## Background
Research groups that study how people respond to a robot's face need a life-size humanoid head that they can stand on a desk and program. It is a bust: a head with a soft, moving face, on a neck, shoulders and a foot. One person sits about 0.6 m away and talks with it.

## Goals
- Smile, frown, look surprised, wink and speak, with each side of the face moving by itself.
- Brows travel at least 8 mm. Mouth corners rise 8 mm and draw back 8 mm from rest. The mouth opens at least 20 mm at the lips.
- Eyes look 30° to each side, up and down. Lids close to a slit of 0.5 mm or less within 0.15 s.
- The head turns 60° to each side, nods 20° up and down, and tilts 15° to each side. A 60° turn takes 0.8 s at most.
- See from both eyes, hear, speak, and feel a touch on forehead and cheeks.
- The face covering can be replaced without taking the mechanism apart.

## Constraints
- 100 a year, from a small animatronics workshop. Moulds are only for pieces that can't be made without one. Each head is assembled and adjusted by hand.
- At rest, no more than 480 mm high and 300 mm wide, on a foot within a 260 mm circle. At most 3.5 kg. It must not tip over in any pose.
- Runs from an outside 12 V, 20 A supply with an XT60 plug, and draws no more than 120 W in continuous use. Data goes through a USB-C lead.
- A stop switch cuts all motion, and closing it again starts nothing. Without power the head must settle without its face striking the shoulders.
- Indoors, 15 to 30 °C, in sessions of two hours.

## Design

## What the face and neck have to carry

The head is estimated at 1.1 kg, with its centre at eye level. That is 85 mm above the neck's pitch and roll axes and about 10 mm ahead of them. The other large load is the skin, which the jaw stretches when the mouth opens.

## Design decisions

**1. The face motors ride in the head.** Twenty motors in the pedestal would lighten the neck, but twenty sheathed cables would then bend with every turn. An upper lip moves only 5 mm, so 1 mm of lost motion is a fifth of it. Twenty small servos with horns weigh 17 × 14 g + 3 × 9 g = 265 g, which the neck can carry. Most drive a lever through a short crank and a flat link.

**2. Twenty axes, shared only where people share them.** Lids take 4, brows 4, mouth corners 4, upper lip 3, lower lip 2, the jaw 1 and gaze 2. Separate yaw for each eye would cost one more servo on the crowded cradle. It would gain convergence, which at 0.6 m is atan(32/600) = 3° an eye. I give that up: the eyes stay parallel, joined by one tie bar.

**3. A very soft skin on magnets.** The skin is 2.5 mm silicone of Shore 00-30. Wide open, it asks an estimated 0.4 N m of the jaw; a skin twice as stiff would ask 0.8, more than the drive holds. Twenty-six magnet pairs hold it, so it pulls off. Skull and chin cup back it, except round the eyes and brows, at the mouth and its corners, and in a narrow gap along the jaw line.

**4. The jaw needs a reduction.** A face servo stalls at 0.45 N m and holds 40% of that for good, 0.18 N m. Direct drive therefore fails. A 7 mm crank on an 18 mm arm gives 2.6 shut and 3.1 wide open, where it holds 0.18 × 3.1 = 0.56 N m.

**5. Each mouth corner is a five-bar linkage.** A smile lifts the corner and draws it back, and one lever gives only one path. Links from two 20 mm cranks meet at a tip. One crank lifts the tip by 20 sin 28° = 9.4 mm, the other draws it back by 20 (sin 58° - sin 14°) = 12 mm.

**6. Lids run on the eye's own axis.** Four 1 mm shells turn between the Ø26 eyeball and the skin, 0.4 mm clear of the ball. The two lids of an eye share one sphere and could collide, so the controller closes them 52° of the 53° between their edges.

**7. The neck is yaw, then pitch and roll crossing at one point.** Yaw sits in the pedestal under a 25 × 37 × 7 bearing, which takes the head's weight and moment off the servo's spline. Pitch and roll sit in brackets, with a servo on one side and a 4 × 9 × 4 idler bearing on the other.

| Axis | Needs | Holds for good |
|---|---|---|
| Yaw, to 120°/s in 0.1 s | 1.1 × 0.06² × 21 = 0.08 N m | 1.36 N m |
| Pitch at 25° | 1.1 × 9.81 × (0.085 sin 25° + 0.010 cos 25°) = 0.49 N m | 1.36 N m |
| Roll at 20° | 1.1 × 9.81 × 0.085 sin 20° = 0.31 N m | 1.24 N m |
| Jaw, wide open | 0.4 N m (estimate) | 0.56 N m |
| Mouth corner, pulled 14.5 mm ahead of the tip of a 40 mm lever | 2 N × 54.5 / 40 × 20 mm = 0.05 N m | 0.18 N m |

**8. Rubber stops instead of brakes.** Brakes would add mass and length inside the collar. The unpowered head lands on rubber at 26° of pitch or 23° of roll. Further pads catch a rolled head sooner as it falls forward.

**9. Three stacked frames.** A single frame would bury the mouth's servos. Jaw base, eye base and brow base are instead stacked on posts, and the upper two are built aside. Of each set of four sockets one locates, one is a slot that sets the angle, and two stand free, so scatter between prints doesn't bind.

**10. A wide, low foot.** The base is bamboo, Ø230 × 28, on six feet at a radius of 108 mm. Its nearest tipping line is 108 cos 30° = 94 mm out. With the head leaning furthest, the centre of mass is about (1.1 × 60 + 1.7 × 14) / 2.8 = 32 mm out.

**11. Power that can't restart itself.** A regulator makes 7.4 V for the servos. All of them at 40% of stall current take 0.4 × (20 × 0.8 + 3 × 3.5) = 10.6 A, or 78 W. With 15.5 W for logic and a tenth lost in the regulator, that is about 104 W. Opening the switch clears a latch, and only a command from the computer arms the servos again.

## Making a hundred a year

- **Printed in tough resin:** frames, brow and lip levers, lids, eyeballs, teeth, skull and outer shells. No moulds are needed, and curved walls are free. Bores that must run true are reamed. Pedestal, shoulder plate and rear shell are painted.
- **Laser-cut aluminium 5052:** links, mouth-corner levers, eye tie bar, gimbal guard, neck plate and tray; fork and seat are also bent. Bearing seats are reamed after bending.
- **Turned or milled aluminium 6061:** bearing housing, yaw hub and neck gimbal, which need bearing fits or a deep servo pocket.
- **Moulded silicone:** skin and tongue. The skin cures at 115 °C, so its aluminium mould is cut 2.5% oversize for the shrinkage.
- **Routed bamboo:** the base, from both sides.
- **Etched FR4:** the four circuit boards.
- **Bought:** servos, bearings, pins, screws, magnets, eye cameras, touch films, microphone, computer, fan, regulator, speaker, sockets and switch.

## Leads

But for the right ear's, leads to the head run up the pedestal, through a lined slot and round a slack loop behind the neck. Cable ties hold them at both ends. Face servo leads pass the window of a board at the back of the skull. The fan's plug is of another type than those of the touch sensors, so they can't be swapped.

## Assembly and service

1. Fit speaker, sockets and switch in the pedestal; screw it to the base.
2. Fit the yaw servo, the turntable, the shoulder plate and the neck fork.
3. Build the mouth on the neck's gimbal and seat. Build the eye and brow modules aside, stack them on it, and fit the boards.
4. Set the head in the fork, idler screw first. Feed the leads down and tie them.
5. Fit the skull, plug the leads into the tray outside the base's hatch, and run every axis bare.
6. Draw on the skin, then close the rear shell with its three screws.
7. Hang the microphone over the right ear, plug its lead into the tray too, then screw the tray in. Fuses are reached through the same hatch.

## Check against the brief

- **Height, width, foot:** met; about 430 mm, 258 mm across the shoulders (about 266 with the ear's leads), Ø230.
- **Mass:** met by estimate, 2.8 kg.
- **Tipping:** met for held poses; fast moves to be tested.
- **Expressions:** each side has its own brow, lid and mouth-corner drives; how they look under the skin is to be tested.
- **Brows:** met; the outer ones, which move least, travel 2 × 32 sin 8° = 8.9 mm.
- **Mouth corners:** met, 9.4 mm up and 12 mm back.
- **Mouth opening:** 2 × 81 sin 9° = 25 mm by geometry. To be tested with the skin on: frame and jaw give under its pull, and the servo may have to turn about 64° rather than 49°.
- **Gaze:** met, 35° each way.
- **Blink:** 42° at 500°/s is 0.08 s, with a slit of 14.4 × tan 1° = 0.25 mm before play in servos and links. Slit and speed under the skin are to be tested.
- **Turn and tilt:** met, 70° and 20°. A 60° turn takes 0.5 s plus ramps; to be tested.
- **Nod:** up, met at 25° everywhere. Down, met at 21° or more up to 30° of turn and 5° of roll. Missed beyond: 5° at full turn, where the collar's peaks stand in the chin's way, and 12° at full roll, where the stop pads land sooner. Before release the neck fork's uprights must be longer, for which the height limit leaves 480 - 430 = 50 mm, and those pads must land later, so that the head nods 20° down at 60° of turn and at 15° of roll. The model doesn't have either change yet: it still has the short uprights and the pads that land sooner. The leads grow with the fork, and a higher head tips more easily in fast moves.
- **Senses and speech:** fitted; quality to be tested.
- **Changing the skin:** met for the mechanism, which stays whole. Passing the lashes through the eye openings is to be tested.
- **Power and data:** met by calculation, 104 W; the pedestal has XT60 and USB-C sockets.
- **Stop switch:** met; open, it cuts both servo rails, and the latch keeps them off.
- **Settling unpowered:** the face stays an estimated 2.4 mm off the collar with the mouth shut; to be tested. Missed with it open: the chin then hangs some 20 mm lower, so a stop in mid-speech can bring the chin down on the collar when the head is turned. The fork's new length and the later pads have to be worked out for that fall, at every turn and roll. The pitch stop's arm is only 11.7 mm, so a landing may put 190 N on an idler rated 225 N static. That load is an estimate: before release it has to be measured, and if it exceeds the rating, the stop needs a longer arm or the idler a larger bearing.
- **Two-hour sessions:** to be tested. The fan should hold the head about 11 K above the room at the 25 W of talking, so at 41 °C in a room of 30 °C. At 50 °C a thermistor rests the servos.
- **Ear amplifier:** it hangs on its leads and meets the shoulder when the head tilts. It then swings aside, which stays open: the board needs a fixed seat, clear of the shoulder at 20° of tilt, and the model has none yet.

design.py (build123d, millimetres) builds the pieces and their assembly, and ends with product, the parts list, where each made piece names the folder of its shop programs. Its other words: bodies: what moves as one, the first standing still; joins: how the copies of a body hold; joints: a tree, each at 0 in the pose drawn; stops: copies that meet at the end of a range; loops: pins that close a linkage; cables: drawn only; order: each copy with the way it comes from, and how far; show: about six seconds of the product at work; yearly: how many are made in a year; spec: the ratings, loads, sizes and flows of such a product; drives: what moves each axis; tools: tool points with their payload. Part 1 of 4:

FILE: design.py
"""Expression head on a desk bust: a silicone face moved by 20 servos, on a neck of three axes."""

import functools
import math
from bisect import bisect
from collections import namedtuple

from build123d import *


SIDES = {"left": 1, "right": -1}  # the robot's own
UP, DOWN, FRONT, BACK = (0, 0, 1), (0, 0, -1), (0, -1, 0), (0, 1, 0)

# ---------------------------------------------------------------- bought units and fits
# A servo about its shaft, z = 0 under its tabs: ends of the case, width, bottom, top, ends of the tabs, their thickness, their holes, hole size, face of the horn,
# and the strain relief of its lead at the shaft's end of the case (length, width, height, level above the bottom).
Servo = namedtuple("Servo", "ends width bottom top tabs tab_t holes hole_d horn_face relief")
NECK_SERVO = Servo((-10, 30), 20, -28, 10, (-17.5, 37.5), 2.5, [(x, y) for x in (-14, 34) for y in (-5, 5)], 3.4, 15.5, (2, 4.6, 4, 2.5))  # standard size, holes 48 x 10
ROLL_SERVO = NECK_SERVO._replace(bottom=-16)  # its low-profile kin, which swings inside the collar's peaks
MICRO_SERVO = Servo((-6, 17), 12, -17, 5, (-10.5, 21.5), 2, [(-8.5, 0), (19.5, 0)], 2.3, 13, (1.2, 3.6, 2.4, 2.5))  # micro size, holes 28 apart
SLIM_SERVO = Servo((-5, 18), 8, -10, 6, (-9.5, 22.5), 2, [(-7.5, 0), (20.5, 0)], 2.3, 10, (0.8, 3.6, 1.5, 0.8))
SERVO_PLAY, SERVO_WALL, CASE_CORNER, TAB_SCREW_L = 0.2, 4.5, 1, 6.5
SIDESTEP = 4.5  # a micro servo enters its window so far aside, where a notch passes its lead clear of the screw hole, and then slides home
LEAD_ROOM = 4.4  # that notch runs on so far past the tip of the strain relief
HORN_T, HORN_HUB, SPLINE_D = 2.5, 7, 4.8
SHORT_HORN, LONG_HORN, LIP_HORN, JAW_HORN = 10, 20, 7, 7
DISC_D, DISC_T, DISC_PCD = 20, 3, 14  # 25-tooth disc horn, four M3
PIN_D, PIN_HEAD_D, PIN_HEAD_H = 2.97, 5, 1.5  # 3 mm shoulder screws, f9
PIN_HOLE, PRINTED_BORE, LEAD_IN = 3, 3.2, 0.3  # reamed, as printed
LINK_T, LINK_PLAY, LINK_EYE, LINK_W = 1.5, 0.25, 6.4, 4
LINK_PIN, SHORT_PIN = 2, 4  # lengths of the shoulders
AXLE_D, AXLE_BORE, GLUE_HOLE = 3, 3.02, 1.5  # ISO 2338 pins, h8: reamed bores to run or be bonded in; the adhesive wicks in once the pin is home
DOWEL_D, DOWEL_SEAT, DOWEL_DEPTH = 2, 1.98, 6
DOWELS = {"Lid axle": (AXLE_D, 36), "Lip axle": (AXLE_D, 36), "Brow axle": (AXLE_D, 40), "Lid pin": (AXLE_D, 8), "Jaw pin": (AXLE_D, 14), "Gimbal dowel": (DOWEL_D, 8), "Stop pin": (4, 10)}
ARM_T, HUB_D, SHORT_HUB = 4, 7, 3.5  # printed levers
INSERT, POST_SPIGOT, POST_PAD, SEAT_PLAY = (4, 4), 1.2, 10, 0.1  # where frames and covers meet: a bonded M3 insert in a post, whose end locates the next piece
POST_ROOM, DECK_PLAY = 0.8, 0.2  # round the posts and screws of a printed piece where they don't locate it; round the servo deck's spigots where they do
M3_FREE, M3_HEAD_FREE = 3 + POST_ROOM, 5.7 + POST_ROOM  # round the shank and the head of such a screw, ISO 7380
M2_PILOT, SMALL_PILOT, PILOT = 1.7, 1.9, 2.5  # for thread-forming M2, 2.2 and 2.9 mm screws in cured resin
FOOT_PILOT, TRAY_PILOT = (2.8, 18), (2, 12)  # in the bamboo: diameter, depth
M2_CLEAR, SMALL_CLEAR, M3_CLEAR = 2.1, 2.5, 3.4
MAGNET_D, CORNER_MAGNET_D, MAGNET_T, ANCHOR_SUNK = 4, 6, 2, 1
PADDLE_WALL, PADDLE_RIM = 1.3, 0.8  # the rim takes the skin's sideways pull off the magnets
GLUE_GAP, TIE_T, TIE_W = 0.2, 1, 2.5
PCB_T, RAIL_VOLTS, MICRO_AMPS, NECK_AMPS = 1.6, 7.4, 0.8, 3.5  # the currents at stall

# ---------------------------------------------------------------- stand (z from the table)
FOOT_D, FOOT_H, FOOT_R, FEET = 12, 3, 108, 6  # one of them at the very back
BASE_D, BASE_T, BASE_EDGE = 230, 28, 2
BASE_TOP = FOOT_H + BASE_T
LABEL, LABEL_AT = (18, 12, 0.2), (6, -91)
NECK_Y, EYE_LEVEL, HEAD_TURN = 14, 312, -18
WALL = 2.4
SHELL_TILT, SHOULDER_TURN = Rot(-22, 0, 0), Rot(0, 0, 50)  # in the printer
# Pedestal: z, half width, front, back, fullness.
PEDESTAL = [(BASE_TOP, 83, -83, 83, 2), (33, 82, -82, 82, 2), (36.5, 73, -71, 75, 2.1), (42, 63, -57, 68, 2.3), (51, 55, -43, 62, 2.7), (64, 50, -32, 58, 3.2),
            (82, 47.5, -25, 56, 3.6), (105, 47, -22, 55, 3.8), (132, 46, -18, 55, 3.8), (164, 43, -15, 55, 3.6)]
PEDESTAL_TOP = PEDESTAL[-1][0]
FOOT_SCREW_R, FOOT_SCREW_ANGLES, FOOT_SCREW_Z = 73, (-120, -40, 40, 120), 35.5  # degrees from the front
PANEL_Y, PANEL_T, PANEL_W, PANEL_Z = 59, 3.6, 52, (62, 142)  # the flat at the back
SNAP_T, SNAP_FIELD = 2, (9, 97)  # its thickness at the switch and the grommet, from this x and up to this z
VENT_W, AIR_INLETS, AIR_OUTLETS = 3, (range(-18, 19, 6), 53, 12), ((-21.5, 21.5), 119, 32)  # x of each, z, height
SOCKET_FLANGE, SOCKET_BODY, SOCKET_HOLES = (30, 12, 2), (16, 9, 13), 23  # one flange for the XT60 and the USB socket
SUPPLY_Z, USB_Z, PORT_X, SWITCH_AT, GROMMET_AT = 72, 87, -7, (16.5, 85), (16.5, 68)
SWITCH_HOLE, GROMMET_D = (19.2, 12.9), 6
SPEAKER_D, SPEAKER_T, SPEAKER_Z = 36, 5, 119
# The power board and the regulator stand on a tray, which closes a hatch in the base from below and comes out for plugs and fuses.
HATCH, HATCH_Y, TRAY, TRAY_T, TRAY_HOLES, TRAY_PLAY = (90, 102, 14), 7, (122, 112, 10), 2, (110, 80), 0.3  # length, width, corner
TRAY_SINK = 6  # countersinks of its screws
STANDOFF_D, STANDOFF_H = 4.2, 8  # self-clinching, M3
POWER_BOARD, POWER_BOARD_Y, POWER_HOLES = (80, 62), -8, (72, 54)
REGULATOR, REGULATOR_Y, REGULATOR_HOLES = (58, 30, 20), 41, 66
TRAY_DECK, TRAY_REBATE = FOOT_H + STANDOFF_H, (TRAY[0] + 2 * TRAY_PLAY, TRAY[1] + 2 * TRAY_PLAY, TRAY[2] + TRAY_PLAY)

# Shoulder plate: arches over the ridge line. x, then (y, z) up the chest, then the ridge's z. The back mirrors the chest
RIDGE_Y = 23
SHOULDERS = [(0, -54, 95, -47, 124, -32, 144, -22, 165, -16, 192, 216), (19, -52, 95, -44, 124, -31, 144, -20, 165, -12, 190, 212),
             (38, -47, 95, -40, 124, -29, 144, -15, 164, -4, 183, 200), (57, -43, 95, -36, 124, -26, 144, -12, 162, 3, 179, 189),
             (76, -38, 95, -32, 124, -23, 144, -10, 161, 5, 176, 183), (95, -31, 95, -25, 124, -19, 143, -8, 159, 6, 172, 177),
             (114, -23, 95, -18, 124, -13, 141, -4, 155, 8, 166, 169), (133, -15, 95, -11, 124, -7, 138, 0, 150, 10, 159, 161), (152, -8, 95, -5, 122, -2, 134, 4, 144, 12, 150, 152)]
# Its lower edge and its collar in front view (x, z).
CHEST_EDGE = [(0, 103), (17, 107), (37, 112), (57, 117), (76, 121), (93, 125), (107, 131), (117, 137), (123, 143), (127, 150), (129, 159), (129, 170)]
COLLAR_EDGE = [(0, 165), (16, 165), (27, 165), (33, 167), (36, 173), (39, 181), (43.5, 188), (49.5, 199)]
COLLAR_SCREW, COLLAR_TILT, COLLAR_GRIP = (26, -19.5, 160.5), 25, 3
SHOULDER_SCREW, SHOULDER_RECESS = (72, 17, 181), 9

# ---------------------------------------------------------------- neck
NECK_PLATE_T, PLATE_HOLE, WING_W = 3, 34, 20
PLATE_SCREWS = [(s * 34, y) for s in (1, -1) for y in (-1, 40)]
TRUNK_SLOT, LINER_T = (-8, 47, 28, 8), 1.2  # x, y, length, width; a printed liner keeps the leads off the metal
# Cable ties: the middle and the size of the loop round the leads and their post
DECK_TIE, HEAD_TIE, LEAD_TIE = ((-9, 43.3, 145), (25.5, 11)), ((-28.5, 27.7, -63), (11, 10.4)), ((-2.25, 0, -6.5), (8.5, 4))
YAW_BEARING, IDLER_BEARING = (25, 37, 7, 28.8), (4, 9, 4, 5.6)  # 6805 and 684: bore, outside, width, inner ring
IDLER_THREAD = 3  # of the shoulder screws, which seat on the gimbal and stop short of the pitch servo
IDLER_PIN = (IDLER_BEARING[0] - 0.03, 6, 2, 2)  # their shoulder, f9; diameter and height of the head, its key
IDLER_SEAT, YAW_JOURNAL, STOP_SEAT = IDLER_BEARING[1] - 0.01, YAW_BEARING[0] + 0.01, DOWELS["Stop pin"][0] - 0.02  # N7, k5 and S7
TABLE_D, TABLE_T, TABLE_GAP, HOUSING_LIP, HOUSING_PCD, HORN_RECESS = 56, 3, 0.5, 1.5, 46, 2
HORN_SEAT_D, HUB_BORE, CHAMFER = DISC_D + 0.1, 6, 0.5
PLATE_TOP = PEDESTAL_TOP + NECK_PLATE_T
HOUSING_H = YAW_BEARING[2] + HOUSING_LIP
HUB_H = HOUSING_H + TABLE_GAP + TABLE_T
YAW_SERVO_Z = PLATE_TOP + HORN_RECESS - NECK_SERVO.horn_face
DECK_T, SPIGOT = 3, (7, 1.5)
DECK_Z = YAW_SERVO_Z - DECK_T
BRACKET_T, BEND_R = 3, 3
FORK_HALF, FORK_W, FORK_SLOT = 26, 22, (6, 12, -29)  # inside half width, width of the uprights, their slot (width, length, z from the axis)
FORK_RELIEF = [(0, -12), (3, -18), (3, -36), (0, -40)]  # depth and z of the notch in the left upright's rear edge, which clears the roll servo
NECK_Z = -85  # pitch and roll cross here, below eye level
NECK_TURN, NECK_NOD, NECK_TILT, NOD_STOP, TILT_STOP = 70, 25, 20, 26, 23  # to each side, and where the stops stand
# At any turn the unpowered head lands on rubber, clear of the collar. Two bushes under the gimbal's tail stop the pitch, and two pads under the seat the roll.
# Two more pads, on wings of the seat, meet the uprights' front edges: the further the head has rolled, the sooner they stop its fall forward.
STOP_PIN_Y, STOP_BUSH, ROLL_PAD, ROLL_PAD_X = 5, (7, 6), (8, 1.5), 22.5  # diameter and length of bush and pad
NOD_PAD, SEAT_WING, TAIL_STEP = (29.5, -2), 7, (2.5, 1.5)  # (x, z) from the axis; the wings' height; length and depth of the step in the tail that clears the pad
FORK_ANVIL = [(0, 11), (2, 7), (2, -22), (0, -26)]  # depth and z of the uprights' front edges where the pads land
# The neck's ranges are coupled: up to so much turn from the front, and up to so much roll, the controller lets the head nod so far down.
# The chin then stays 3 clear of the collar's peaks with the mouth wide open, and the pads a degree off the uprights.
NOD_BY_TURN = [(20, NECK_NOD), (30, 22), (40, 17), (50, 12), (60, 8), (NECK_TURN, 5)]
NOD_BY_TILT = [(1, NECK_NOD), (5, 21), (10, 17), (15, 14), (NECK_TILT, 12)]
GIMBAL_HALF, GIMBAL_Z, GIMBAL_RING_X, GIMBAL_TAIL, IDLER_GAP = 14, (-39, 18), -7, 9, 0.5
STOP_PINS = [(s * STOP_PIN_Y, -(GIMBAL_TAIL + STOP_BUSH[0] / 2 + STOP_PIN_Y * math.sin(math.radians(NOD_STOP))) / math.cos(math.radians(NOD_STOP))) for s in (1, -1)]  # (y, z) from the axis
GIMBAL_FACE = FORK_HALF - NECK_SERVO.horn_face
GIMBAL_CORNER, HORN_SCREW_WALL, GUARD_HOLE, TAB_HOLE, TAIL_CHAMFER = 3, 1.8, 5.5, 6, 1.5
CORNER_RELIEF, LEAD_WAY = (4, 1.1), (6, 1, 24)  # drilled at the pocket's corners (diameter, inset) and at its end for the servo's lead (diameter, offset, depth)
GUARD, GUARD_T, GUARD_SCREWS = (-17, 10.5, -39, -12), 1.5, [(-3, -35), (7, -35)]
SEAT_TOP, SEAT_X, SEAT_LEG_W, SEAT_DROP = -59, (-21, 40), 22, 10
SEAT_REAR = GIMBAL_HALF + NECK_SERVO.horn_face - NECK_SERVO.tab_t
SEAT_SCREWS = [(s * 11, y) for s in (1, -1) for y in (-1, 11)]

# ---------------------------------------------------------------- head (origin on the yaw axis at eye level)
# Outer form: z, half width, front, back, widest line, fullness of the face.
HEAD = [(-100, 0, -70, -70, -70, 2), (-97, 13, -80, -56, -68, 2), (-91, 24, -85, -37, -63, 2.1), (-82, 36.5, -86, 6, -55, 2.2), (-72, 47.5, -86, 42, -46, 2.4),
        (-60, 56, -87, 66, -38, 2.6), (-45, 61.5, -87, 79, -30, 2.8), (-25, 67, -87, 87, -22, 3), (0, 70.5, -86, 90, -14, 3), (24, 72.5, -89, 92, -7, 2.8),
        (48, 72.5, -88, 91, -2, 2.6), (70, 69, -83, 87, 5, 2.55), (90, 60.5, -71, 78, 12, 2.45), (105, 45, -55, 62, 12, 2.3), (113, 26, -34, 40, 6, 2.2), (116.5, 0, 2, 2, 2, 2)]
BACK_FULLNESS = 2.3
# Nose: z, rise, half width.
NOSE = [(-50, 0, 8), (-45, 0.6, 7), (-42, 3.5, 6.5), (-39, 9.5, 7), (-35, 13.5, 9), (-30, 14, 10), (-23, 11.5, 10), (-12, 7.5, 9), (0, 3.5, 9), (10, 1, 10), (20, 0, 11)]
NOSE_WING = (9, -35, 7, 7, 7)  # x, z, half width, half height, rise
# Mounds and hollows of the face, on both sides: x, z, half width, half height, rise, droop of the ends, squareness.
BROAD_RELIEF = {
    "eye socket": (26, 2, 14, 12, -4, 0, 2), "brow ridge": (30, 22, 20, 9, 1, 2, 2), "cheek": (35, -29, 18, 20, 2.5, 0, 2),
    "muzzle": (0, -59, 20, 15, 3, 0, 2), "chin": (0, -87, 15, 8, 1.5, 0, 2)}
FINE_RELIEF = {
    "eyebrow": (35, 24, 16, 2.2, 0.9, 4.5, 4), "lid fold": (33, 11.5, 12, 1.4, -0.6, 4.5, 4), "lower lid": (33, -9.5, 12, 2.8, 0.7, -2.5, 4),
    "upper lip": (0, -58.2, 13.5, 3.2, 2.8, 2.4, 3), "bow": (5, -56, 3.5, 2.2, 0.8, 0, 2), "lower lip": (0, -67.2, 13, 4, 3.4, -2, 3),
    "lip line": (0, -62.3, 17, 1.4, -1.2, 0, 6), "lip corner": (19, -62, 4.5, 5, -0.8, 0, 2), "philtrum": (0, -51, 2.8, 4.5, -0.7, 0, 2),
    "chin fold": (0, -75.5, 13, 4, -1.2, 2, 2), "wing fold": (18, -38, 4, 8, -0.6, 0, 2), "nostril": (7, -39.6, 3.6, 1.7, -2.4, 0, 2)}
SKIN, SKULL_T, SHELL_T, LINING = 2.5, 2, 1.8, 0.1
# The skin is heat-cured platinum silicone of Shore 00-30 (modulus 0.09 MPa at most, 900% at break): with the mouth wide open it pulls 1 N on a lip's anchor and 2 N on a corner's.
EYE_X, EYE_Y, EYE_R, IRIS_D = 32, -68, 13, 12
SOCKET_R, SKIN_LID_R = 14.6, 16.2
LASH_R, LASH_T, LASH_LAP = 17.6, 1.8, 6  # the last in degrees over the edge of the lid
EYE_TOP = [(18, -3), (22, 3), (28, 6.6), (35, 7.2), (42, 4.8), (47, 0.6)]  # the opening (x, z), from the inner corner to the outer
EYE_BOTTOM = [(47, 0.6), (43, -4), (37, -6.6), (30, -6.8), (23, -5), (18, -3)]
MOUTH_Z, MOUTH_W, MOUTH_GAP, MOUTH_END = -62.3, 36, 1.4, 2.2  # the slit ends in round holes, so that it doesn't tear on
CORNER_PAD = (10, 1.2)  # diameter and height of the thickening inside each end of the slit and under its anchor
EAR = [(-11, 6), (-6, 17), (3, 21), (12, 17), (17, 4), (15, -11), (9, -23), (3, -34), (-5, -38), (-13, -32), (-15, -12)]  # outline (y, z)
EAR_BOWL, EAR_X, EAR_FLARE, EAR_LEAN = (-4, -8), 74, 24, 8
EAR_SECTIONS = [(-13, 0.5), (-8, 0.58), (-4.5, 0.78), (-2.4, 0.97), (0, 1), (1.8, 0.92), (0.8, 0.82), (-0.2, 0.73), (0.8, 0.6), (0, 0.47), (-3, 0.38), (-6, 0.25)]  # out, size
# Side views (y, z): the skin's rear edge, the rear shell's front edge, which laps over it, and the edges of skull and chin cup.
SKIN_EDGE = [(-26, 130), (-22, 100), (-2, 72), (26, 54), (34, 24), (26, -14), (8, -48), (-21, -70), (-47, -89), (-63, -112)]
SHELL_EDGE = [(-36, 130), (-44, 104), (-44, 84), (-34, 64), (-26, 54), (-12, 52), (10, 52), (27, 45), (30, 22), (23, -14), (15, -38), (22, -53), (60, -57), (110, -56)]
# Skull and chin cup back the skin out to its edge, under the ears and along the jaw line; only the mouth and its corners lie free
EDGE_LAP, CHEEK_Z, WING_Z = 0.5, -63.5, -67  # the skin stands so far past them; the skull ends at the one height, the cup's wings at the other
CHEEK_EDGE = [(-110, -37), (-68, -37), (-59, -41), (-55, -52), (-52, CHEEK_Z - 2)]
CHIN_EDGE = [(-110, -82), (-82, -83), (-70, -82), (-62, -78), (-56, -71), (-50, WING_Z + 2)]
WING_STRUT = (-25, -71)  # (y, z) where each wing leans on the jaw
EYE_WINDOW = (31.5, 7.5, 45, 51, 10)  # in the skull: x, z, width, height, corner
TEMPLE_SCREW, TEMPLE_GRIP, NAPE_SCREW_Z = (-23, 64), 1.3, -46  # (y, z) over each ear
TEMPLE_PAD, TEMPLE_RECESS, SHELL_BEAD = (20, 11, 55), (15, 6.6), (3, 0.6)  # length, width and slant of the screw's oblong seat; width and height of the bead along the shell's brow
FAN, FAN_HOLES, FAN_Z, FAN_DEPTH, FAN_BORE, VENT_PITCH = (50, 10), 40, 76, 14, 47, 5  # it blows out through a duct and slots in the back of the shell
SKULL_SCREW, NOSE_SCREW = (50, -38, 38), (0, -76, -17)  # where the skull meets the frame
SKIN_SPOTS, CHIN_SPOT = [(s * x, z) for x, z in ((28, 76), (52, -27)) for s in (1, -1)], (0, -88)  # magnets that hold the skin
EDGE_SPOTS, WING_SPOT = [(22, 40), (26, 8), (14, -24), (-6, -50)], (-37, -73)  # (y, z) of those that hold its edge on each side
SENSOR_SPOTS, SENSOR_D, SENSOR_T, SENSOR_SUNK = [(0, 56), (34, -27), (-34, -27)], 10, 0.6, 0.9
SENSOR_TAIL, SENSOR_SLOT = (6, 0.3, 5.5, 4), (5.8, 7.5)  # the film's tail (width, thickness, where it bends, radius) dives through a slot that passes its PH-2 plug, 4.5 x 5.8
MICROPHONE, MICROPHONE_AT = (6, 6, 4), (-83, -5, 13)
EAR_PLUG, EAR_PLUG_AT = (7, 5, 4), (-77.5, -13.5, 7.5)
EAR_BOARD, EAR_BOARD_AT, EAR_BOARD_LEAN = (34, 11), (-91, -10, -115), 28
EAR_SOCKET, EAR_TIE_X, EAR_NOTCH = (8, 2), 13, (3.8, 1.2)  # mouths of its latched plugs (x, height); at each end a tie in two notches (width, depth) takes the leads' pull
EAR_WIRE, EAR_PITCH = 0.9, 1.25  # 0.08 mm2, for the contacts of JST GH and PH; the pitch of JST GH
EAR_TIE = (PCB_T + EAR_WIRE, EAR_BOARD[1] - 2 * EAR_NOTCH[1])
# Leads at the ear: over it and down behind it (in the head), the arch at the board, and the loops behind the shoulder (from the table).
OVER_THE_EAR, EAR_LEAD, TWIST_PITCH = [(-75, -1, 25), (-76, 12, 20), (-77, 16, 2), (-77, 14, -18)], [(-78, 8, -30), (-77, -2, -75)], 12
SIGNAL_ARCH = [(-66, -2, -94), (-68, 8, -112)]
SUPPLY_LOOP = [(-106, 58, 164), (-118, 78, 128), (-130, 84, 102), (-136, 90, 58), (-118, 95, 28), (-70, 100, 40), (-20, 104, 54)]
SIGNAL_LOOP = [(-76, 62, 174), (-106, 80, 126), (-96, 86, 90), (-99, 90, 62), (-80, 98, 34), (-24, 108, 42)]

# ---------------------------------------------------------------- mechanism in the head, all; points are (y, z)
JAW_FLOOR, EYE_FLOOR, BROW_FLOOR, ROOF = SEAT_TOP, -26, 29, 63
JAW_FLOOR_PLAN = [(18, -62), (22, -53), (32, -24), (32, -8), (24, 0), (24, 64), (6, 66)]
EYE_BASE_SCREWS = [(s * x, y) for x, y in ((24.5, -37), (10.5, 28)) for s in (1, -1)]
BROW_BASE_SCREWS, POST_FOOT = [(s * x, y) for x, y in ((14.5, -36.5), (14.5, 41)) for s in (1, -1)], 18
INNER_PLANE, OUTER_PLANE = 31, 39  # faces of the horns, from the middle
# Eyes.
EYE_AXIS = (EYE_Y, 0)
# Three shims a side lie between cradle, upper lid, lower lid and the base's arm. Each is picked from 0.1 to 0.4, so that its lid stands centred on the eyeball and keeps this float.
# A lid can then slide 0.12 in its socket of skin, which is 0.2 clear, and 0.15 against its eyeball, which is 0.4 clear.
SHIM, SHIM_FLOAT = (3.05, 6, 0.2), 0.03  # DIN 988: bore, outside, thickness
SHIM_GAP = SHIM[2] + SHIM_FLOAT
EYE_POST, CRADLE_HUB, LID_ARM = 4.1, (4.3, 7.5), (49.4, 52.2)  # along the eye axis
UPPER_HUBS = (CRADLE_HUB[1] + SHIM_GAP, 12.7), (45.4, 47.1)
LOWER_HUBS = (UPPER_HUBS[0][1] + SHIM_GAP, 18), (47.4, LID_ARM[0] - SHIM_GAP)
POST_PLAN, POST_TOP, CAP_SCREW, CAP_SQUEEZE = (-76, -64.5), 2.5, -72.5, 0.03  # the post's front and back, its top, and the cap that clamps the axle in its slot
CAP_GAP, CAP_HEEL = 0.5, 1.2  # the cap stands clear of the post but for its heel
CAP_Z = (POST_TOP + CAP_GAP, POST_TOP + CAP_GAP + ARM_T)
LID_BEAM, LID_BEAM_Z = [(13.5, -31.5), (13.5, -34), (16.5, -36), (16.5, -40), (20, -40), (23, -46), (45, -46), (LID_ARM[0], -52), (LID_ARM[1], -52), (LID_ARM[1], -38), (46, -31.5)], (-3, 3)
FLOOR_WINDOW, FLOOR_RIB = (16.5, -59, -33), 4  # half width, front and back of the room for the tie bar at full look-up
LID_IN, LID_OUT, UPPER_LID, LOWER_LID = 13.4, 14.4, (23, 95), (-98, -30)  # radii, and degrees above the line of sight
# The ranges of an eye's two lids are coupled, since they run on one sphere: together the controller closes them so far, which keeps their edges a degree apart.
UPPER_LID_RANGE, LOWER_LID_RANGE, LID_CLOSURE = (-8, 42), (-20, 5), UPPER_LID[0] - LOWER_LID[1] - 1
UPPER_RIB, LOWER_RIB, LID_STRUT, OUTER_HUB_D = (1.2, 83, 95), (2, -98, -62), (3.8, 6.4), 6  # height and degrees of the ribs, which stay behind the skin; radii of the struts
LID_LUG, UPPER_LUG_ANGLE, LOWER_LUG_ANGLE, PITCH_ARM, PITCH_ARM_ANGLE = 20, 102, -100, 18.5, 120
EYE_INSIDE, EYE_RIM, IRIS_SEAT = 11.5, 4, 10.6
CAMERA_D, CAMERA_L, LENS_D = 6, 6, 4.2
CAMERA_SLOT = 3.4  # across the camera's bore, under the iris: the lead's plug goes in slantwise past the post, and the lead follows in either end
CRADLE_Z, CRADLE_Y, CRADLE_HALF, GIMBAL_T = (1, 4.5), (8.5, 26.5), 18.5, 3.8
EYE_CRANK_Z = CRADLE_Z[1] + SLIM_SERVO.tab_t - SLIM_SERVO.horn_face
YAW_SHAFT = (-6.5, 20.5)  # x, and y behind the eye axis
GIMBAL_SCREWS, GIMBAL_DOWELS, TIE_SLOT = [(7, 12), (12, 12)], [(3, 12), (16, 12)], 1  # the last: free travel of the horn's pin in the tie bar
# Brows.
BROW_AXIS, BROW_POST, BROW_LUG, BROW_BEAM = (-48, 35), 9.75, (39.75, 43.75), 9
BROW_WEB = (10, (-38, -35))  # half width, front and back: it carries the roof, since the leads' notches part the walls' front pillars
INNER_BROW, OUTER_BROW = (20, 21), (40, 24)  # (x, z) where they hold the skin
# Mouth.
LIP_AXIS, LIP_POST, LIP_ARM, MIDDLE_HUB = (-66, -44), 14.25, 13, 3.75
LIP_SEAT = (LIP_POST, LIP_POST + ARM_T)  # the axle is bonded at both ends
SIDE_LIP, MIDDLE_LIP, LOWER_LIP, LIP_CORNER = (11, -57), (0, -57), (7, -68), (22.5, -62)
JAW_AXIS, JAW_POST, JAW_ARM, JAW_OPENING, RAMUS_W = (-12, -44), (26.25, 32.25), 18, 18, 9
JAW_SEAT = (22.25, JAW_POST[1])  # the boss in which each pin is bonded: the link's 22 N press on its edge with 4 MPa
# On the right a rib ties the jaw's pivot post to the sill of its servo, and carries the thrust of the link between them.
JAW_RIB, JAW_RIB_H = [(JAW_POST[0], -15), (JAW_FLOOR_PLAN[3][0], -15), *JAW_FLOOR_PLAN[3:5], (JAW_FLOOR_PLAN[4][0], 35), (11, 30), (15, 20), (15, -7), (23, -8)], 7
JAW_DECK, JAW_DECK_PLAN = (-75, -72), [(10, -78), (18, -71), (21, -60), (21, -33)]
LOWER_LIP_AXIS, LOWER_LIP_ARM, KEEL, LOWER_LIP_HUB = (-69, -80), 7.5, 4.75, (4.85, 8.65)
CHIN_SCREW = (15, -69.5)
DENTAL_ARCH, TEETH, GUM_W = [(0, -77), (8, -75.8), (14, -72), (16.5, -66.5)], (7.5, 5.5, 5, 4), 6.5  # (x, y); widths from the middle
TEETH_SCREW, PALATE_T = (7, -57), 2
TONGUE, TONGUE_STUDS = (24, 28, 5.5, -56), (-5, 7)  # width, length, height, y
STUD_D, STUD_BARB = 4, (5.2, 1.5)
CORNER_TIP, CORNER_SPLAY = (29.6, -68.5, -62), 20  # where the two links of a lip corner meet, and the turn of their plane
CORNER_SHAFTS, CORNER_SHAFT_Z = (21, 35), -42  # back from the tip
CORNER_LINK, CORNER_LEVER = 20, 40
CORNER_PEG, CORNER_W = 6, 6.5  # the peg that keeps a paddle from turning, ahead of the tip
# Boards.
SERVO_BOARD, SERVO_BOARD_AT, SERVO_HOLES, BOARD_WINDOW = (78, 62), (50, 10), (70, 54), (16, 34)
SOCKET_COLUMNS, SOCKET_ROWS = (15, 25), (10, 4, -2, -8, -14)
SERVO_SOCKETS = [(x, y) for y in SOCKET_ROWS for x in SOCKET_COLUMNS]  # on each side of the window
SERVO_BUS, SERVO_INLET, POLE_PITCH = (0, 25), (34, -14), 5
POWER_SOCKETS = {"inlet": (-24, 26), "face rail": (-11, 26), "head": (6, 27), "logic": (23, 25), "stop": (33, -16), "yaw": (-27, -24), "pitch": (-17, -24), "roll": (-7, -24),
                 "speaker": (5, -26), "ear": (19, -26)}
JAW_LEAD_SLOT = (17.5, -13, 10, 6)  # x, y, length, width: it passes a PH-3 plug, 7.8 x 4.5
JAW_LEAD = (JAW_LEAD_SLOT[0] + 2.5, JAW_LEAD_SLOT[1])
COMPUTER, COMPUTER_Y, COMPUTER_HOLES, COMPUTER_LIFT = (30, 65, 1.6), 2, (23, 58), 4  # Zero form factor
HEADER_X, HEADER_H, USB_PORTS = 11.5, 2.4, (-6, 18)  # its 40-pin header; y of its host and its device port
COMPUTER_Z = ROOF + 2 + COMPUTER_LIFT
HEAD_BOARD, STACK_H, LOGIC_PITCH = (48, 65), 11, 3.96  # it plugs on that header
FAN_PITCH = 2.5  # JST XH
HEAD_SOCKETS = {"left camera": (4.5, -29), "right camera": (-4.5, -29), "host": (-20, -14), "logic": (-18.5, 21), "trunk": (-20, 3), "servos": (0, 29), "fan": (19.5, 21),
                "left cheek": (20, -16), "forehead": (20, -6), "right cheek": (20, 4)}
# Shoulder screws, sold to length: shoulder, thread, its length and pitch (negative: it forms its own in plastic), and the shoulder's diameter where it isn't 3.
SHOULDER_SCREWS = {"Horn pin": (LINK_PIN, 2, 2.4, 0.4), "Lever pin": (LINK_PIN, 2, 4, -0.4), "Corner pin": (LINK_PIN, 2, 5.5, -0.4), "Pivot screw": (SHORT_PIN, 2, 4, -0.4),
                   "Idler screw": (IDLER_BEARING[2] + 2 * IDLER_GAP, IDLER_THREAD, 3, 0.5, IDLER_BEARING[0])}


# ================================================================ places and plain features
def facing(at, way, along=None):
    """The place at a point, with its own z along `way`."""
    return Plane(origin=Vector(at), x_dir=along, z_dir=Vector(way)).location


def swung(centre, radius, elevation):
    """The point (y, z) at a radius from a centre, so many degrees above the front."""
    return centre[0] - radius * math.cos(math.radians(elevation)), centre[1] + radius * math.sin(math.radians(elevation))


def crank_pin(shaft, radius, pin, length, hand):
    """Where a crank on that shaft meets a link of that length from the pin."""
    span, toward = math.dist(shaft, pin), math.atan2(pin[1] - shaft[1], shaft[0] - pin[0])
    return swung(shaft, radius, math.degrees(toward + hand * math.acos((radius ** 2 + span ** 2 - length ** 2) / (2 * radius * span))))


def both(points):
    """A half outline and its mirror image."""
    return [*points, *((-x, y) for x, y in reversed(points) if x)]


def corners(size):
    return [(s * size[0] / 2, t * size[1] / 2) for s in (1, -1) for t in (1, -1)]


def circle_of(diameter, count=4, start=45):
    return [(diameter / 2 * math.cos(a), diameter / 2 * math.sin(a)) for a in (math.radians(start + 360 * k / count) for k in range(count))]


def block(x, y, z, at=Location(), mode=Mode.ADD):
    with Locations(at * Pos(sum(x) / 2, sum(y) / 2, sum(z) / 2)):
        Box(abs(x[1] - x[0]), abs(y[1] - y[0]), abs(z[1] - z[0]), mode=mode)


def boss(places, diameter, z, mode=Mode.ADD):
    """A cylinder along each place's own z."""
    with Locations(*(p * Pos(0, 0, sum(z) / 2) for p in places)):
        Cylinder(diameter / 2, abs(z[1] - z[0]), mode=mode)


def bore(places, diameter, z):
    boss(places, diameter, z, Mode.SUBTRACT)


def across(point, side=1):
    """The place of an axis through (y, z) across the head; its own z is the distance from the middle."""
    return facing((0, *point), (side, 0, 0))


def spun(places, profile, mode=Mode.ADD):
    """A body of revolution about each place's own z, from its section (r, z)."""
    for place in places:
        with BuildSketch(Plane(place * Rot(90, 0, 0))) as section:
            Polygon(*profile, align=None)
        revolve(section.sketch, place.z_axis, mode=mode)


def pivot_bore(place, z, diameter=PRINTED_BORE):
    """The running bore of a printed hub between two z, with a lead-in at each end."""
    low, high, r = min(z), max(z), diameter / 2
    spun([place], [(0, low), (r + LEAD_IN, low), (r, low + LEAD_IN), (r, high - LEAD_IN), (r + LEAD_IN, high), (0, high)], Mode.SUBTRACT)


def insert_seat(places):
    """For a bonded insert, with room for the screw's tip under it."""
    bore(places, INSERT[0] + SEAT_PLAY, (-INSERT[1], 0))
    bore(places, M3_CLEAR, (-INSERT[1] - 2, 0))


def post_end(places):
    """The chamfered end of a post, which enters the next piece and holds an insert."""
    r = HUB_D / 2
    spun(places, [(0, 0), (r, 0), (r, POST_SPIGOT - LEAD_IN), (r - LEAD_IN, POST_SPIGOT), (0, POST_SPIGOT)])
    insert_seat([p * Pos(0, 0, POST_SPIGOT) for p in places])


def post_sockets(places, post=HUB_D, play=SEAT_PLAY, depth=POST_SPIGOT, grip=POST_SPIGOT + DECK_T):
    """Lead-ins, sockets and screw holes of a piece that sits on the ends of posts. The first locates it, the last is a slot that points at the first and clocks it, and those between stand free."""
    first, last, mouth = places[0], places[-1], post + 2 * LEAD_IN
    toward = (last.inverse() * first).position
    for close, free, height, taper in ((mouth + play, mouth + POST_ROOM, LEAD_IN, 45), (post + play, post + POST_ROOM, depth, 0), (M3_CLEAR, M3_FREE, grip, 0)):
        for place in places:
            with BuildSketch(Plane(place)) as hole:
                if place is last:
                    SlotOverall(free, close, rotation=math.degrees(math.atan2(toward.Y, toward.X)))
                else:
                    Circle((close if place is first else free) / 2)
            extrude(hole.sketch, height, taper=taper, mode=Mode.SUBTRACT)


def arm(points, width, x, eyes=()):
    """A flat arm along points (y, z), between two x; eyes are (point, diameter)."""
    with BuildSketch(Plane.YZ.offset(min(x))) as outline:
        for a, b in zip(points, points[1:]):
            with Locations(Location(((a[0] + b[0]) / 2, (a[1] + b[1]) / 2), math.degrees(math.atan2(b[1] - a[1], b[0] - a[0])))):
                Rectangle(math.dist(a, b), width)
        for point, diameter in [*((p, width + 0.2) for p in points), *eyes]:
            with Locations(point):
                Circle(diameter / 2)
    extrude(outline.sketch, abs(x[1] - x[0]))


def slab(plan, z, corner=0):
    """A level plate of that outline."""
    with BuildSketch(Plane.XY.offset(z[0])) as outline:
        Polygon(*plan, align=None)
        if corner:
            fillet(outline.vertices(), corner)
    extrude(outline.sketch, z[1] - z[0], dir=UP)


def beside(edge, closing, reach=120):
    """All that lies inside a side view: a curved edge (y, z), closed by straight lines."""
    with BuildPart() as region:
        with BuildSketch(Plane.YZ):
            with BuildLine():
                Spline(*edge)
                Polyline(edge[-1], *closing, edge[0])
            make_face()
        extrude(amount=reach, both=True)
    return region.part


def level(z, mode):
    """All between two heights."""
    block((-BASE_D, BASE_D), (-BASE_D, BASE_D), z, mode=mode)


def as_printed(part, turn):
    """A large cover, turned so that it fits the printer's vat."""
    with BuildPart() as cover:
        add(turn * part)
    return cover.part


def other_hand(part):
    with BuildPart() as twin:
        add(mirror(part, Plane.YZ, mode=Mode.PRIVATE))
    return twin.part


def tie_post(x, y, z, foot, at=Location()):
    """A post from a deck down to `foot`, where a knob keeps its cable tie on."""
    block(x, y, (z, foot), at)
    block((x[0] - 0.5, x[1] + 0.5), (y[0] - 0.5, y[1] + 0.5), (foot, foot + 1.2), at)


def sidestep(place, way):
    """How far along its own y a servo stands aside as it enters."""
    return math.copysign(SIDESTEP, place.y_axis.direction.dot(Vector(way)))


def widened(half, aside):
    return min(aside, 0) - half, max(aside, 0) + half


def servo_frame(kind, place, aside):
    """The wall that a servo's tabs lie on."""
    block((kind.tabs[0] - 5, kind.tabs[1] + 1), widened(kind.width / 2 + 2.5, aside), (-SERVO_WALL, 0), place)


def servo_room(kind, place, hole=SMALL_PILOT, depth=(-SERVO_WALL - 1, 0), aside=0, notch=True):
    """Room for the case and the tabs, the notch that passes its lead, and the holes for its screws."""
    width, (length, relief, *_) = widened(kind.width / 2 + SERVO_PLAY, aside), kind.relief
    block((kind.ends[0] - SERVO_PLAY, kind.ends[1] + SERVO_PLAY), width, (kind.bottom - SERVO_PLAY, kind.horn_face), place, Mode.SUBTRACT)
    block((kind.tabs[0] - SERVO_PLAY, kind.tabs[1] + SERVO_PLAY), width, (0, kind.tab_t), place, Mode.SUBTRACT)
    if notch:
        lead = relief if aside else relief / 2  # between two screws the lead passes on edge
        for reach, half in ((2 * SERVO_PLAY, relief / 2 + SERVO_PLAY), (LEAD_ROOM, lead / 2 + SERVO_PLAY)):
            block((kind.ends[0] - length - reach, kind.ends[0]), (aside - half, aside + half), (kind.bottom, kind.horn_face), place, Mode.SUBTRACT)
    bore([place * Pos(*p) for p in kind.holes], hole, depth)


def servo_posts(kind, place, foot, behind=False):
    """Two posts from a servo's tabs to a deck at height `foot`; `behind`: its screws come from the bottom's side."""
    z = (kind.tab_t, kind.tab_t + SERVO_WALL) if behind else (-SERVO_WALL, 0)
    reach = (place.inverse() * Pos(place.position.X, place.position.Y, foot)).position.Y
    for x in ((kind.tabs[0] - 0.5, kind.ends[0] - SERVO_PLAY), (kind.ends[1] + SERVO_PLAY, kind.tabs[1] + 0.5)):
        block(x, (-math.copysign(3, reach), reach), z, place)
    if abs(reach) > kind.width:  # tall posts are tied by a sill
        block(kind.tabs, (math.copysign(kind.width / 2 + 2, reach), reach), z, place)
    bore([place * Pos(*p) for p in kind.holes], SMALL_PILOT, z)


# ================================================================ linkages
class FourBar(namedtuple("FourBar", "kind horn shaft case face outward pin length hand entry", defaults=[None])):
    """A servo, its horn's radius, its shaft (y, z), the way its case points, x of the horn's face and whether it faces outward, the lever's pin (y, z), the link's length,
    the side of the crank, and the side on which the servo enters its window."""

    def way(self, side):
        return Vector(side * self.outward, 0, 0)

    def servo(self, side):
        return facing((side * (self.face - self.outward * self.kind.horn_face), *self.shaft), self.way(side), self.case)

    def crank(self):
        return crank_pin(self.shaft, self.horn, self.pin, self.length, self.hand)

    def aside(self, side):
        return sidestep(self.servo(side), self.entry)


PITCH_PIN, UPPER_LID_PIN, LOWER_LID_PIN = (swung(EYE_AXIS, *lug) for lug in ((PITCH_ARM, PITCH_ARM_ANGLE), (LID_LUG, UPPER_LUG_ANGLE), (LID_LUG, LOWER_LUG_ANGLE)))
EYE_PITCH_BAR = FourBar(MICRO_SERVO, LONG_HORN, (13, 0), UP, OUTER_PLANE, 1, PITCH_PIN, 81, 1, BACK)
UPPER_LID_BAR = FourBar(MICRO_SERVO, LONG_HORN, (-20, 5), BACK, INNER_PLANE, 1, UPPER_LID_PIN, 48, 1, UP)
LOWER_LID_BAR = FourBar(MICRO_SERVO, SHORT_HORN, (-20, -9), BACK, INNER_PLANE, 1, LOWER_LID_PIN, 48, -1, DOWN)
INNER_BROW_BAR = FourBar(MICRO_SERVO, SHORT_HORN, (-22, 55), BACK, INNER_PLANE, 1, swung(BROW_AXIS, 30, 90), 26, 1, DOWN)
OUTER_BROW_BAR = FourBar(MICRO_SERVO, SHORT_HORN, (12, 55), BACK, OUTER_PLANE, 1, swung(BROW_AXIS, 28, 102), 54, 1, DOWN)
SIDE_LIP_BAR = FourBar(MICRO_SERVO, SHORT_HORN, (4, -42), BACK, 7.75, -1, swung(LIP_AXIS, LIP_ARM, 90), 70, 1)
MIDDLE_LIP_BAR = FourBar(MICRO_SERVO, SHORT_HORN, (42, -42), BACK, -0.25, -1, swung(LIP_AXIS, LIP_ARM, 90), 108, 1)
# The jaw's gain rises from 2.6 shut to 3.1 wide open, where its servo holds 0.56 N m for good and the stretched skin asks 0.4.
JAW_BAR = FourBar(MICRO_SERVO, JAW_HORN, (42, -42), BACK, 36.5, 1, swung(JAW_AXIS, JAW_ARM, 100), 54, 1)
LOWER_LIP_BAR = FourBar(SLIM_SERVO, LIP_HORN, (-43, -79.5), FRONT, 5, -1, swung(LOWER_LIP_AXIS, LOWER_LIP_ARM, -90), 26, -1)
EYE_YAW_SERVO = facing((YAW_SHAFT[0], EYE_Y + YAW_SHAFT[1], CRADLE_Z[1] + SLIM_SERVO.tab_t), DOWN, (1, 0, 0))
NECK_YAW_SERVO = Pos(0, NECK_Y, YAW_SERVO_Z)
NECK_PITCH_SERVO = facing((GIMBAL_FACE, 0, 0), (1, 0, 0), DOWN)  # about the neck's centre
NECK_ROLL_SERVO = facing((0, GIMBAL_HALF + NECK_SERVO.horn_face, NECK_Z), FRONT, (1, 0, 0))
CORNER_LAYERS = (LINK_PLAY + LINK_T, 0)  # faces of the upper and the lower horn


def corner_place(side, back, z, out, toward=None):
    """A place in a lip corner's plane, its own z outward; its own x points down, or toward another (back, z)."""
    s, c = math.sin(math.radians(CORNER_SPLAY)), math.cos(math.radians(CORNER_SPLAY))
    along, outward = Vector(side * s, c, 0), Vector(side * c, -s, 0)
    way = along * (toward[0] - back) + Vector(0, 0, toward[1] - z) if toward else DOWN
    return facing(Vector(side * CORNER_TIP[0], CORNER_TIP[1], z) + along * back + outward * out, outward, way)


def corner_servos(side):
    return [corner_place(side, back, CORNER_SHAFT_Z, layer - MICRO_SERVO.horn_face) for back, layer in zip(CORNER_SHAFTS, CORNER_LAYERS)]


def corner_pins(side):
    """The pins of the two cranks, with their own x toward the tip."""
    tip = (0, CORNER_TIP[2])
    return [corner_place(side, *crank_pin((back, CORNER_SHAFT_Z), LONG_HORN, tip, length, hand), layer, tip)
            for back, length, hand, layer in zip(CORNER_SHAFTS, (CORNER_LINK, CORNER_LEVER), (1, -1), CORNER_LAYERS)]


def paddle_place(x, z):
    """The face of a magnet that carries a skin anchor."""
    return on_head(SKIN, z, x) * Pos(0, 0, ANCHOR_SUNK - MAGNET_T - CORNER_PAD[1] * ((abs(x), z) == LIP_CORNER))


def side_place(side, spot, under):
    """The place at (y, z) on a side of the head."""
    place = on_head(under, spot[1], y=spot[0])
    return facing((side * place.position.X, *spot), (side * place.z_axis.direction.X, place.z_axis.direction.Y, place.z_axis.direction.Z))

def temple_place(side):
    return side_place(side, TEMPLE_SCREW, 0)


def edge_places(*spots):
    """The faces of the magnets that hold the skin's edge."""
    return [side_place(side, spot, SKIN) * Pos(0, 0, ANCHOR_SUNK - MAGNET_T) for spot in spots for side in (1, -1)]


def sensor_place(x, z):
    """The floor of a touch sensor's pocket; its own x points along the tail, away from the nose."""
    return on_head(SKIN + LINING, z, x) * Pos(0, 0, -SENSOR_SUNK) * Rot(0, 0, 180 * (x < 0))


def fan_place():
    """The fan's outlet face, square to the back of the head."""
    below, middle, above = (head_point(FAN_Z + k, math.pi, 0) for k in (-1, 0, 1))
    return facing(middle, (above - below).cross(Vector(1, 0, 0)), (1, 0, 0)) * Pos(0, 0, -FAN_DEPTH)


def collar_place(side):
    return facing((side * COLLAR_SCREW[0], *COLLAR_SCREW[1:]), (0, -math.cos(math.radians(COLLAR_TILT)), math.sin(math.radians(COLLAR_TILT))))


def on_panel(x, z):
    return facing((x, PANEL_Y, z), BACK, (1, 0, 0))


FOOT_SCREWS = [(FOOT_SCREW_R * math.sin(math.radians(a)), -FOOT_SCREW_R * math.cos(math.radians(a))) for a in FOOT_SCREW_ANGLES]
POWER_SCREWS = [(x, y + POWER_BOARD_Y) for x, y in corners(POWER_HOLES)]
REGULATOR_SCREWS = [(s * REGULATOR_HOLES / 2, REGULATOR_Y) for s in (1, -1)]
TRAY_SCREWS = [(x, y + HATCH_Y) for x, y in corners(TRAY_HOLES)]
FAN_SCREWS = corners((FAN_HOLES, FAN_HOLES))
HEAD_BOARD_PLACE = Pos(0, COMPUTER_Y, COMPUTER_Z + COMPUTER[2] + STACK_H)
SKULL_POSTS = [facing((s * SKULL_SCREW[0], *SKULL_SCREW[1:]), FRONT) for s in (1, -1)] + [facing(NOSE_SCREW, FRONT)]
EYE_BASE_POSTS, BROW_BASE_POSTS = [Pos(*p, EYE_FLOOR) for p in EYE_BASE_SCREWS], [Pos(*p, BROW_FLOOR) for p in BROW_BASE_SCREWS]
SERVO_BOARD_PLACE = facing((0, *SERVO_BOARD_AT), BACK, (-1, 0, 0))
NAPE_PLACE = facing((0, JAW_FLOOR_PLAN[-1][1], NAPE_SCREW_Z), BACK)
MICROPHONE_PLACE, EAR_PLUG_PLACE = (facing(p, FRONT, (1, 0, 0)) * Rot(0, 0, turn) for p, turn in ((MICROPHONE_AT, -20), (EAR_PLUG_AT, -35)))
EAR_BOARD_PLACE = facing(EAR_BOARD_AT, FRONT, (1, 0, 0)) * Rot(0, 0, 90 - EAR_BOARD_LEAN)


# ================================================================ sculpted bodies
def between(rows, at, key=lambda v: v):
    """The row at `at` on a smooth curve through the rows."""
    xs = [key(r[0]) for r in rows]
    x = min(max(key(at), xs[0]), xs[-1])
    k = min(bisect(xs, x), len(xs) - 1) - 1
    step = xs[k + 1] - xs[k]
    t = (x - xs[k]) / step

    def slope(i, c):
        lo, hi = max(i - 1, 0), min(i + 1, len(xs) - 1)
        return (rows[hi][c] - rows[lo][c]) / (xs[hi] - xs[lo]) * step

    return [(1 + 2 * t) * (1 - t) ** 2 * rows[k][c] + t * (1 - t) ** 2 * slope(k, c) + t * t * (3 - 2 * t) * rows[k + 1][c] + t * t * (t - 1) * slope(k + 1, c)
            for c in range(1, len(rows[0]))]


def ring(points, steps=None):
    """A smooth closed wire through the points, which lie at `steps` along it."""
    points, steps = [Vector(p) for p in points], steps or list(range(len(points) + 1))
    way = (points[1] - points[-1]) / (2 * (steps[1] - steps[0]))
    return Wire([Edge.make_spline(points + points[:1], [way, way], parameters=steps, scale=False)])


def oval(angle, fullness):
    """A point of the unit oval, by its angle from the front."""
    s, c = math.sin(angle), math.cos(angle)
    r = (abs(s) ** fullness + abs(c) ** fullness) ** (-1 / fullness)
    return r * s, -r * c


def higher(a, b, blend):
    """The higher of two surfaces, with the crease between them rounded."""
    return max(a, b) + max(blend - abs(a - b), 0) ** 2 / (4 * blend)


def mounds(table, x, z):
    total = 0
    for x0, z0, wide, high, rise, droop, square in table.values():
        for u in {(x - x0) / wide, (x + x0) / wide}:
            total += rise * math.exp(-abs(u) ** square - ((z - z0 + droop * u * u) / high) ** 2)
    return total


def sculpted(x, y, z, fine):
    """y of the face, with its features raised from the plain form."""
    rise = mounds(BROAD_RELIEF, x, z)
    nose, wide = between(NOSE, z)
    if not fine:
        return y - rise
    ridge = nose * (0.8 * math.exp(-abs(x / wide) ** 2.2) + 0.2 * math.exp(-(x / wide / 1.8) ** 2))
    wing_x, wing_z, wing_w, wing_h, wing = NOSE_WING
    wing *= math.exp(-(((abs(x) - wing_x) / wing_w) ** 2 + ((z - wing_z) / wing_h) ** 2) ** 1.6)
    lid = SKIN_LID_R - EYE_Y - ((abs(x) - EYE_X) ** 2 / 1.3 + z * z) / (2 * SKIN_LID_R) - ((abs(x) - EYE_X) / (1.4 * SKIN_LID_R)) ** 6
    front = rise - y + (max(ridge, 0) ** 3 + wing ** 3) ** (1 / 3)
    return -higher(front, lid, 4) - mounds(FINE_RELIEF, x, z)


HEAD_MID, HEAD_HALF = (HEAD[-1][0] + HEAD[0][0]) / 2, (HEAD[-1][0] - HEAD[0][0]) / 2


def head_point(level, angle, under, fine=False):
    """The point of the head at that level and angle from the front, `under` below the skin's outside."""
    width, front, back, mid, full = between(HEAD, level, lambda v: math.asin((v - HEAD_MID) / HEAD_HALF))
    across, along, up = (1 - under / size for size in (max(r[1] for r in HEAD), max(r[3] for r in HEAD), HEAD_HALF))
    on_face = abs(angle) < math.pi / 2
    s, c = oval(angle, full if on_face else BACK_FULLNESS)
    x, y, z = width * s * across, (mid + c * (mid - front if on_face else back - mid)) * along, HEAD_MID + (level - HEAD_MID) * up
    return Vector(x, y + (sculpted(x, y, z, fine) - y) * min(-3 * c, 1) if on_face else y, z)


def on_head(under, z, x=None, y=None):
    """The place on the head at height z and at x (on the face) or y (on the left side); its own z points outward."""
    level = HEAD_MID + (z - HEAD_MID) / (1 - under / HEAD_HALF)
    low, high = (-math.pi / 2, math.pi / 2) if y is None else (0, math.pi)
    for _ in range(40):
        angle = (low + high) / 2
        p = head_point(level, angle, under)
        low, high = (angle, high) if (p.X < x if y is None else p.Y < y) else (low, angle)
    around, upward = head_point(level, angle + 0.02, under) - head_point(level, angle - 0.02, under), head_point(level + 1, angle, under) - head_point(level - 1, angle, under)
    return facing(p, around.cross(upward), around)


def head_heights(fine):
    """Heights of the loft's sections: even round the dome and the chin."""
    heights, angle = [], -87.5
    while angle < 86:
        heights.append(z := HEAD_MID + HEAD_HALF * math.sin(math.radians(angle)))
        angle += 0.75 + 3.5 * min(max(z - 26, -78 - z, 0) / 45, 1) if fine else 4
    return heights + [HEAD_MID + HEAD_HALF * math.sin(math.radians(88.5))]


@functools.cache
def head_body(under=0, fine=False):
    count = 48 if fine else 20
    angles = [math.pi * (0.3 * u + 0.7 * u ** 5 if fine else 0.6 * u + 0.4 * u ** 3) for u in (k / count for k in range(-count, count + 1))]  # closest on the face
    return Solid.make_loft([ring([head_point(z, a, under, fine) for a in angles[:-1]], angles) for z in head_heights(fine)])


@functools.cache
def pedestal_body(under=0):
    rings = []
    for k in range(2 * len(PEDESTAL) - 1):
        z, width, front, back, full = between([(i, *row) for i, row in enumerate(PEDESTAL)], k / 2)
        spots = [oval(math.tau * i / 32, full) for i in range(32)]
        flat = 1 - min(k / 9, 1)  # on the flare the wall lies under the outside, on the column beside it
        rings.append(ring([((width - under) * s, (front + back) / 2 + ((back - front) / 2 - under) * c, z - under * flat) for s, c in spots]))
    return Solid.make_loft(rings)


@functools.cache
def shoulder_body(under=0):
    rows = [(-r[0], *r[1:]) for r in SHOULDERS[:0:-1]] + SHOULDERS
    arches = []
    for k in range(-14, 15):
        x = 10 * k
        *chest, ridge = between(rows, x)
        slope = (between(rows, x + 1)[-1] - between(rows, x - 1)[-1]) / 2
        line = [Vector(x, y, z) for y, z in zip(chest[::2], chest[1::2])] + [Vector(x, RIDGE_Y, ridge)]
        inward = [Vector(0, 1, 0), *((c - a).normalized().cross(Vector(1, 0, 0)) for a, c in zip(line, line[2:])), Vector(0, 0, -1)]
        line = [p + Vector(0, n.Y, n.Z * math.hypot(1, slope)) * under for p, n in zip(line, inward)]
        line[0] -= Vector(0, 0, under)
        line += [Vector(x, 2 * RIDGE_Y - p.Y, p.Z) for p in line[-2::-1]]
        arches.append(Wire([Edge.make_spline(line, parameters=list(range(len(line)))), Edge.make_line(line[-1], line[0])]))
    return Solid.make_loft(arches)


@functools.cache
def ear_body(side):
    """Sections rise from the root to the rim, and sink again into the bowl."""
    place = Location((side * EAR_X, *EAR_BOWL)) * Rot(0, side * EAR_LEAN, 0) * Rot(0, 0, -side * EAR_FLARE)
    reach = math.dist(EAR[0], EAR_BOWL)
    profile = Edge.make_spline([Vector(out, size * reach) for out, size in EAR_SECTIONS])
    sections = [profile.position_at(k / 30) for k in range(31)]
    return Solid.make_loft([ring([(side * p.X, (y - EAR_BOWL[0]) * p.Y / reach, (z - EAR_BOWL[1]) * p.Y / reach) for y, z in EAR]) for p in sections]).moved(place)


# ================================================================ skin and shells
def eye_opening(side, lash=False):
    """The opening between the lids, drawn through the face; or the strip under its upper edge."""
    top = [(side * x, z) for x, z in EYE_TOP]
    with BuildPart() as opening:
        with BuildSketch(Plane.XZ.offset(-EYE_Y)):
            with BuildLine():
                Spline(*top)
                Spline(top[-1], *((x, z - LASH_T) for x, z in top[-2:0:-1]), top[0]) if lash else Spline(*((side * x, z) for x, z in EYE_BOTTOM))
            make_face()
        extrude(amount=2 * SKIN_LID_R, dir=FRONT)
    return opening.part


def skin_openings():
    """Eyes and mouth."""
    with BuildPart() as openings:
        add([eye_opening(side) for side in (1, -1)])
        with BuildSketch(Plane.XZ.offset(-EYE_Y)):
            with Locations((0, MOUTH_Z)):
                SlotOverall(MOUTH_W - MOUTH_END, MOUTH_GAP)
            with Locations(*((s * (MOUTH_W - MOUTH_END) / 2, MOUTH_Z) for s in (1, -1))):
                Circle(MOUTH_END / 2)
        extrude(amount=2 * SKIN_LID_R, dir=FRONT)
    return openings.part


def anchor_places():
    """The faces of the small magnets that sit in the skin."""
    moving = [(s * x, z) for x, z in (INNER_BROW, OUTER_BROW, SIDE_LIP, LOWER_LIP) for s in (1, -1)] + [MIDDLE_LIP]
    return [paddle_place(*p) for p in (*moving, *SKIN_SPOTS, CHIN_SPOT)] + edge_places(*EDGE_SPOTS, WING_SPOT)


def skin_pockets():
    """Sockets for the lids, pockets for the anchors and holes for the temple screws"""
    with BuildPart() as pockets:
        with Locations(*(Location((s * EYE_X, *EYE_AXIS), (0, 0, 90)) for s in (1, -1))):
            Sphere(SOCKET_R)
        boss(anchor_places(), MAGNET_D, (-MAGNET_T, MAGNET_T))
        boss([paddle_place(s * LIP_CORNER[0], LIP_CORNER[1]) for s in (1, -1)], CORNER_MAGNET_D, (-MAGNET_T, MAGNET_T))
        boss([temple_place(s) for s in (1, -1)], HUB_D + 0.4, (-2 * SKIN, SKIN))
    return pockets.part


def skin_hollow():
    """The inside of the skin, with a pad at each corner of the mouth"""
    width, height = CORNER_PAD
    with BuildPart() as hollow:
        add(head_body(SKIN))
        for side in (1, -1):
            with BuildSketch(Plane(on_head(SKIN, LIP_CORNER[1], side * LIP_CORNER[0])).offset(-height)):
                with Locations((-side * width / 4, 0)):
                    SlotCenterToCenter(width / 2, width)
            extrude(amount=2 * SKIN, mode=Mode.SUBTRACT)
    return hollow.part


def skin_reach(short=0):
    """All that lies ahead of the skin's rear edge, or so far short of it."""
    return beside([(y - short, z) for y, z in SKIN_EDGE], [(-130, SKIN_EDGE[-1][1]), (-130, SKIN_EDGE[0][1])])


@functools.cache
def make_face_skin():
    reach, hollow, cuts = skin_reach(), skin_hollow(), [skin_openings(), skin_pockets()]
    with BuildPart() as skin:
        add(head_body(0, True))
        add(reach, mode=Mode.INTERSECT)
        add([ear_body(1), ear_body(-1)])
        add(hollow, mode=Mode.SUBTRACT)
        add(cuts, mode=Mode.SUBTRACT)
    return skin.part
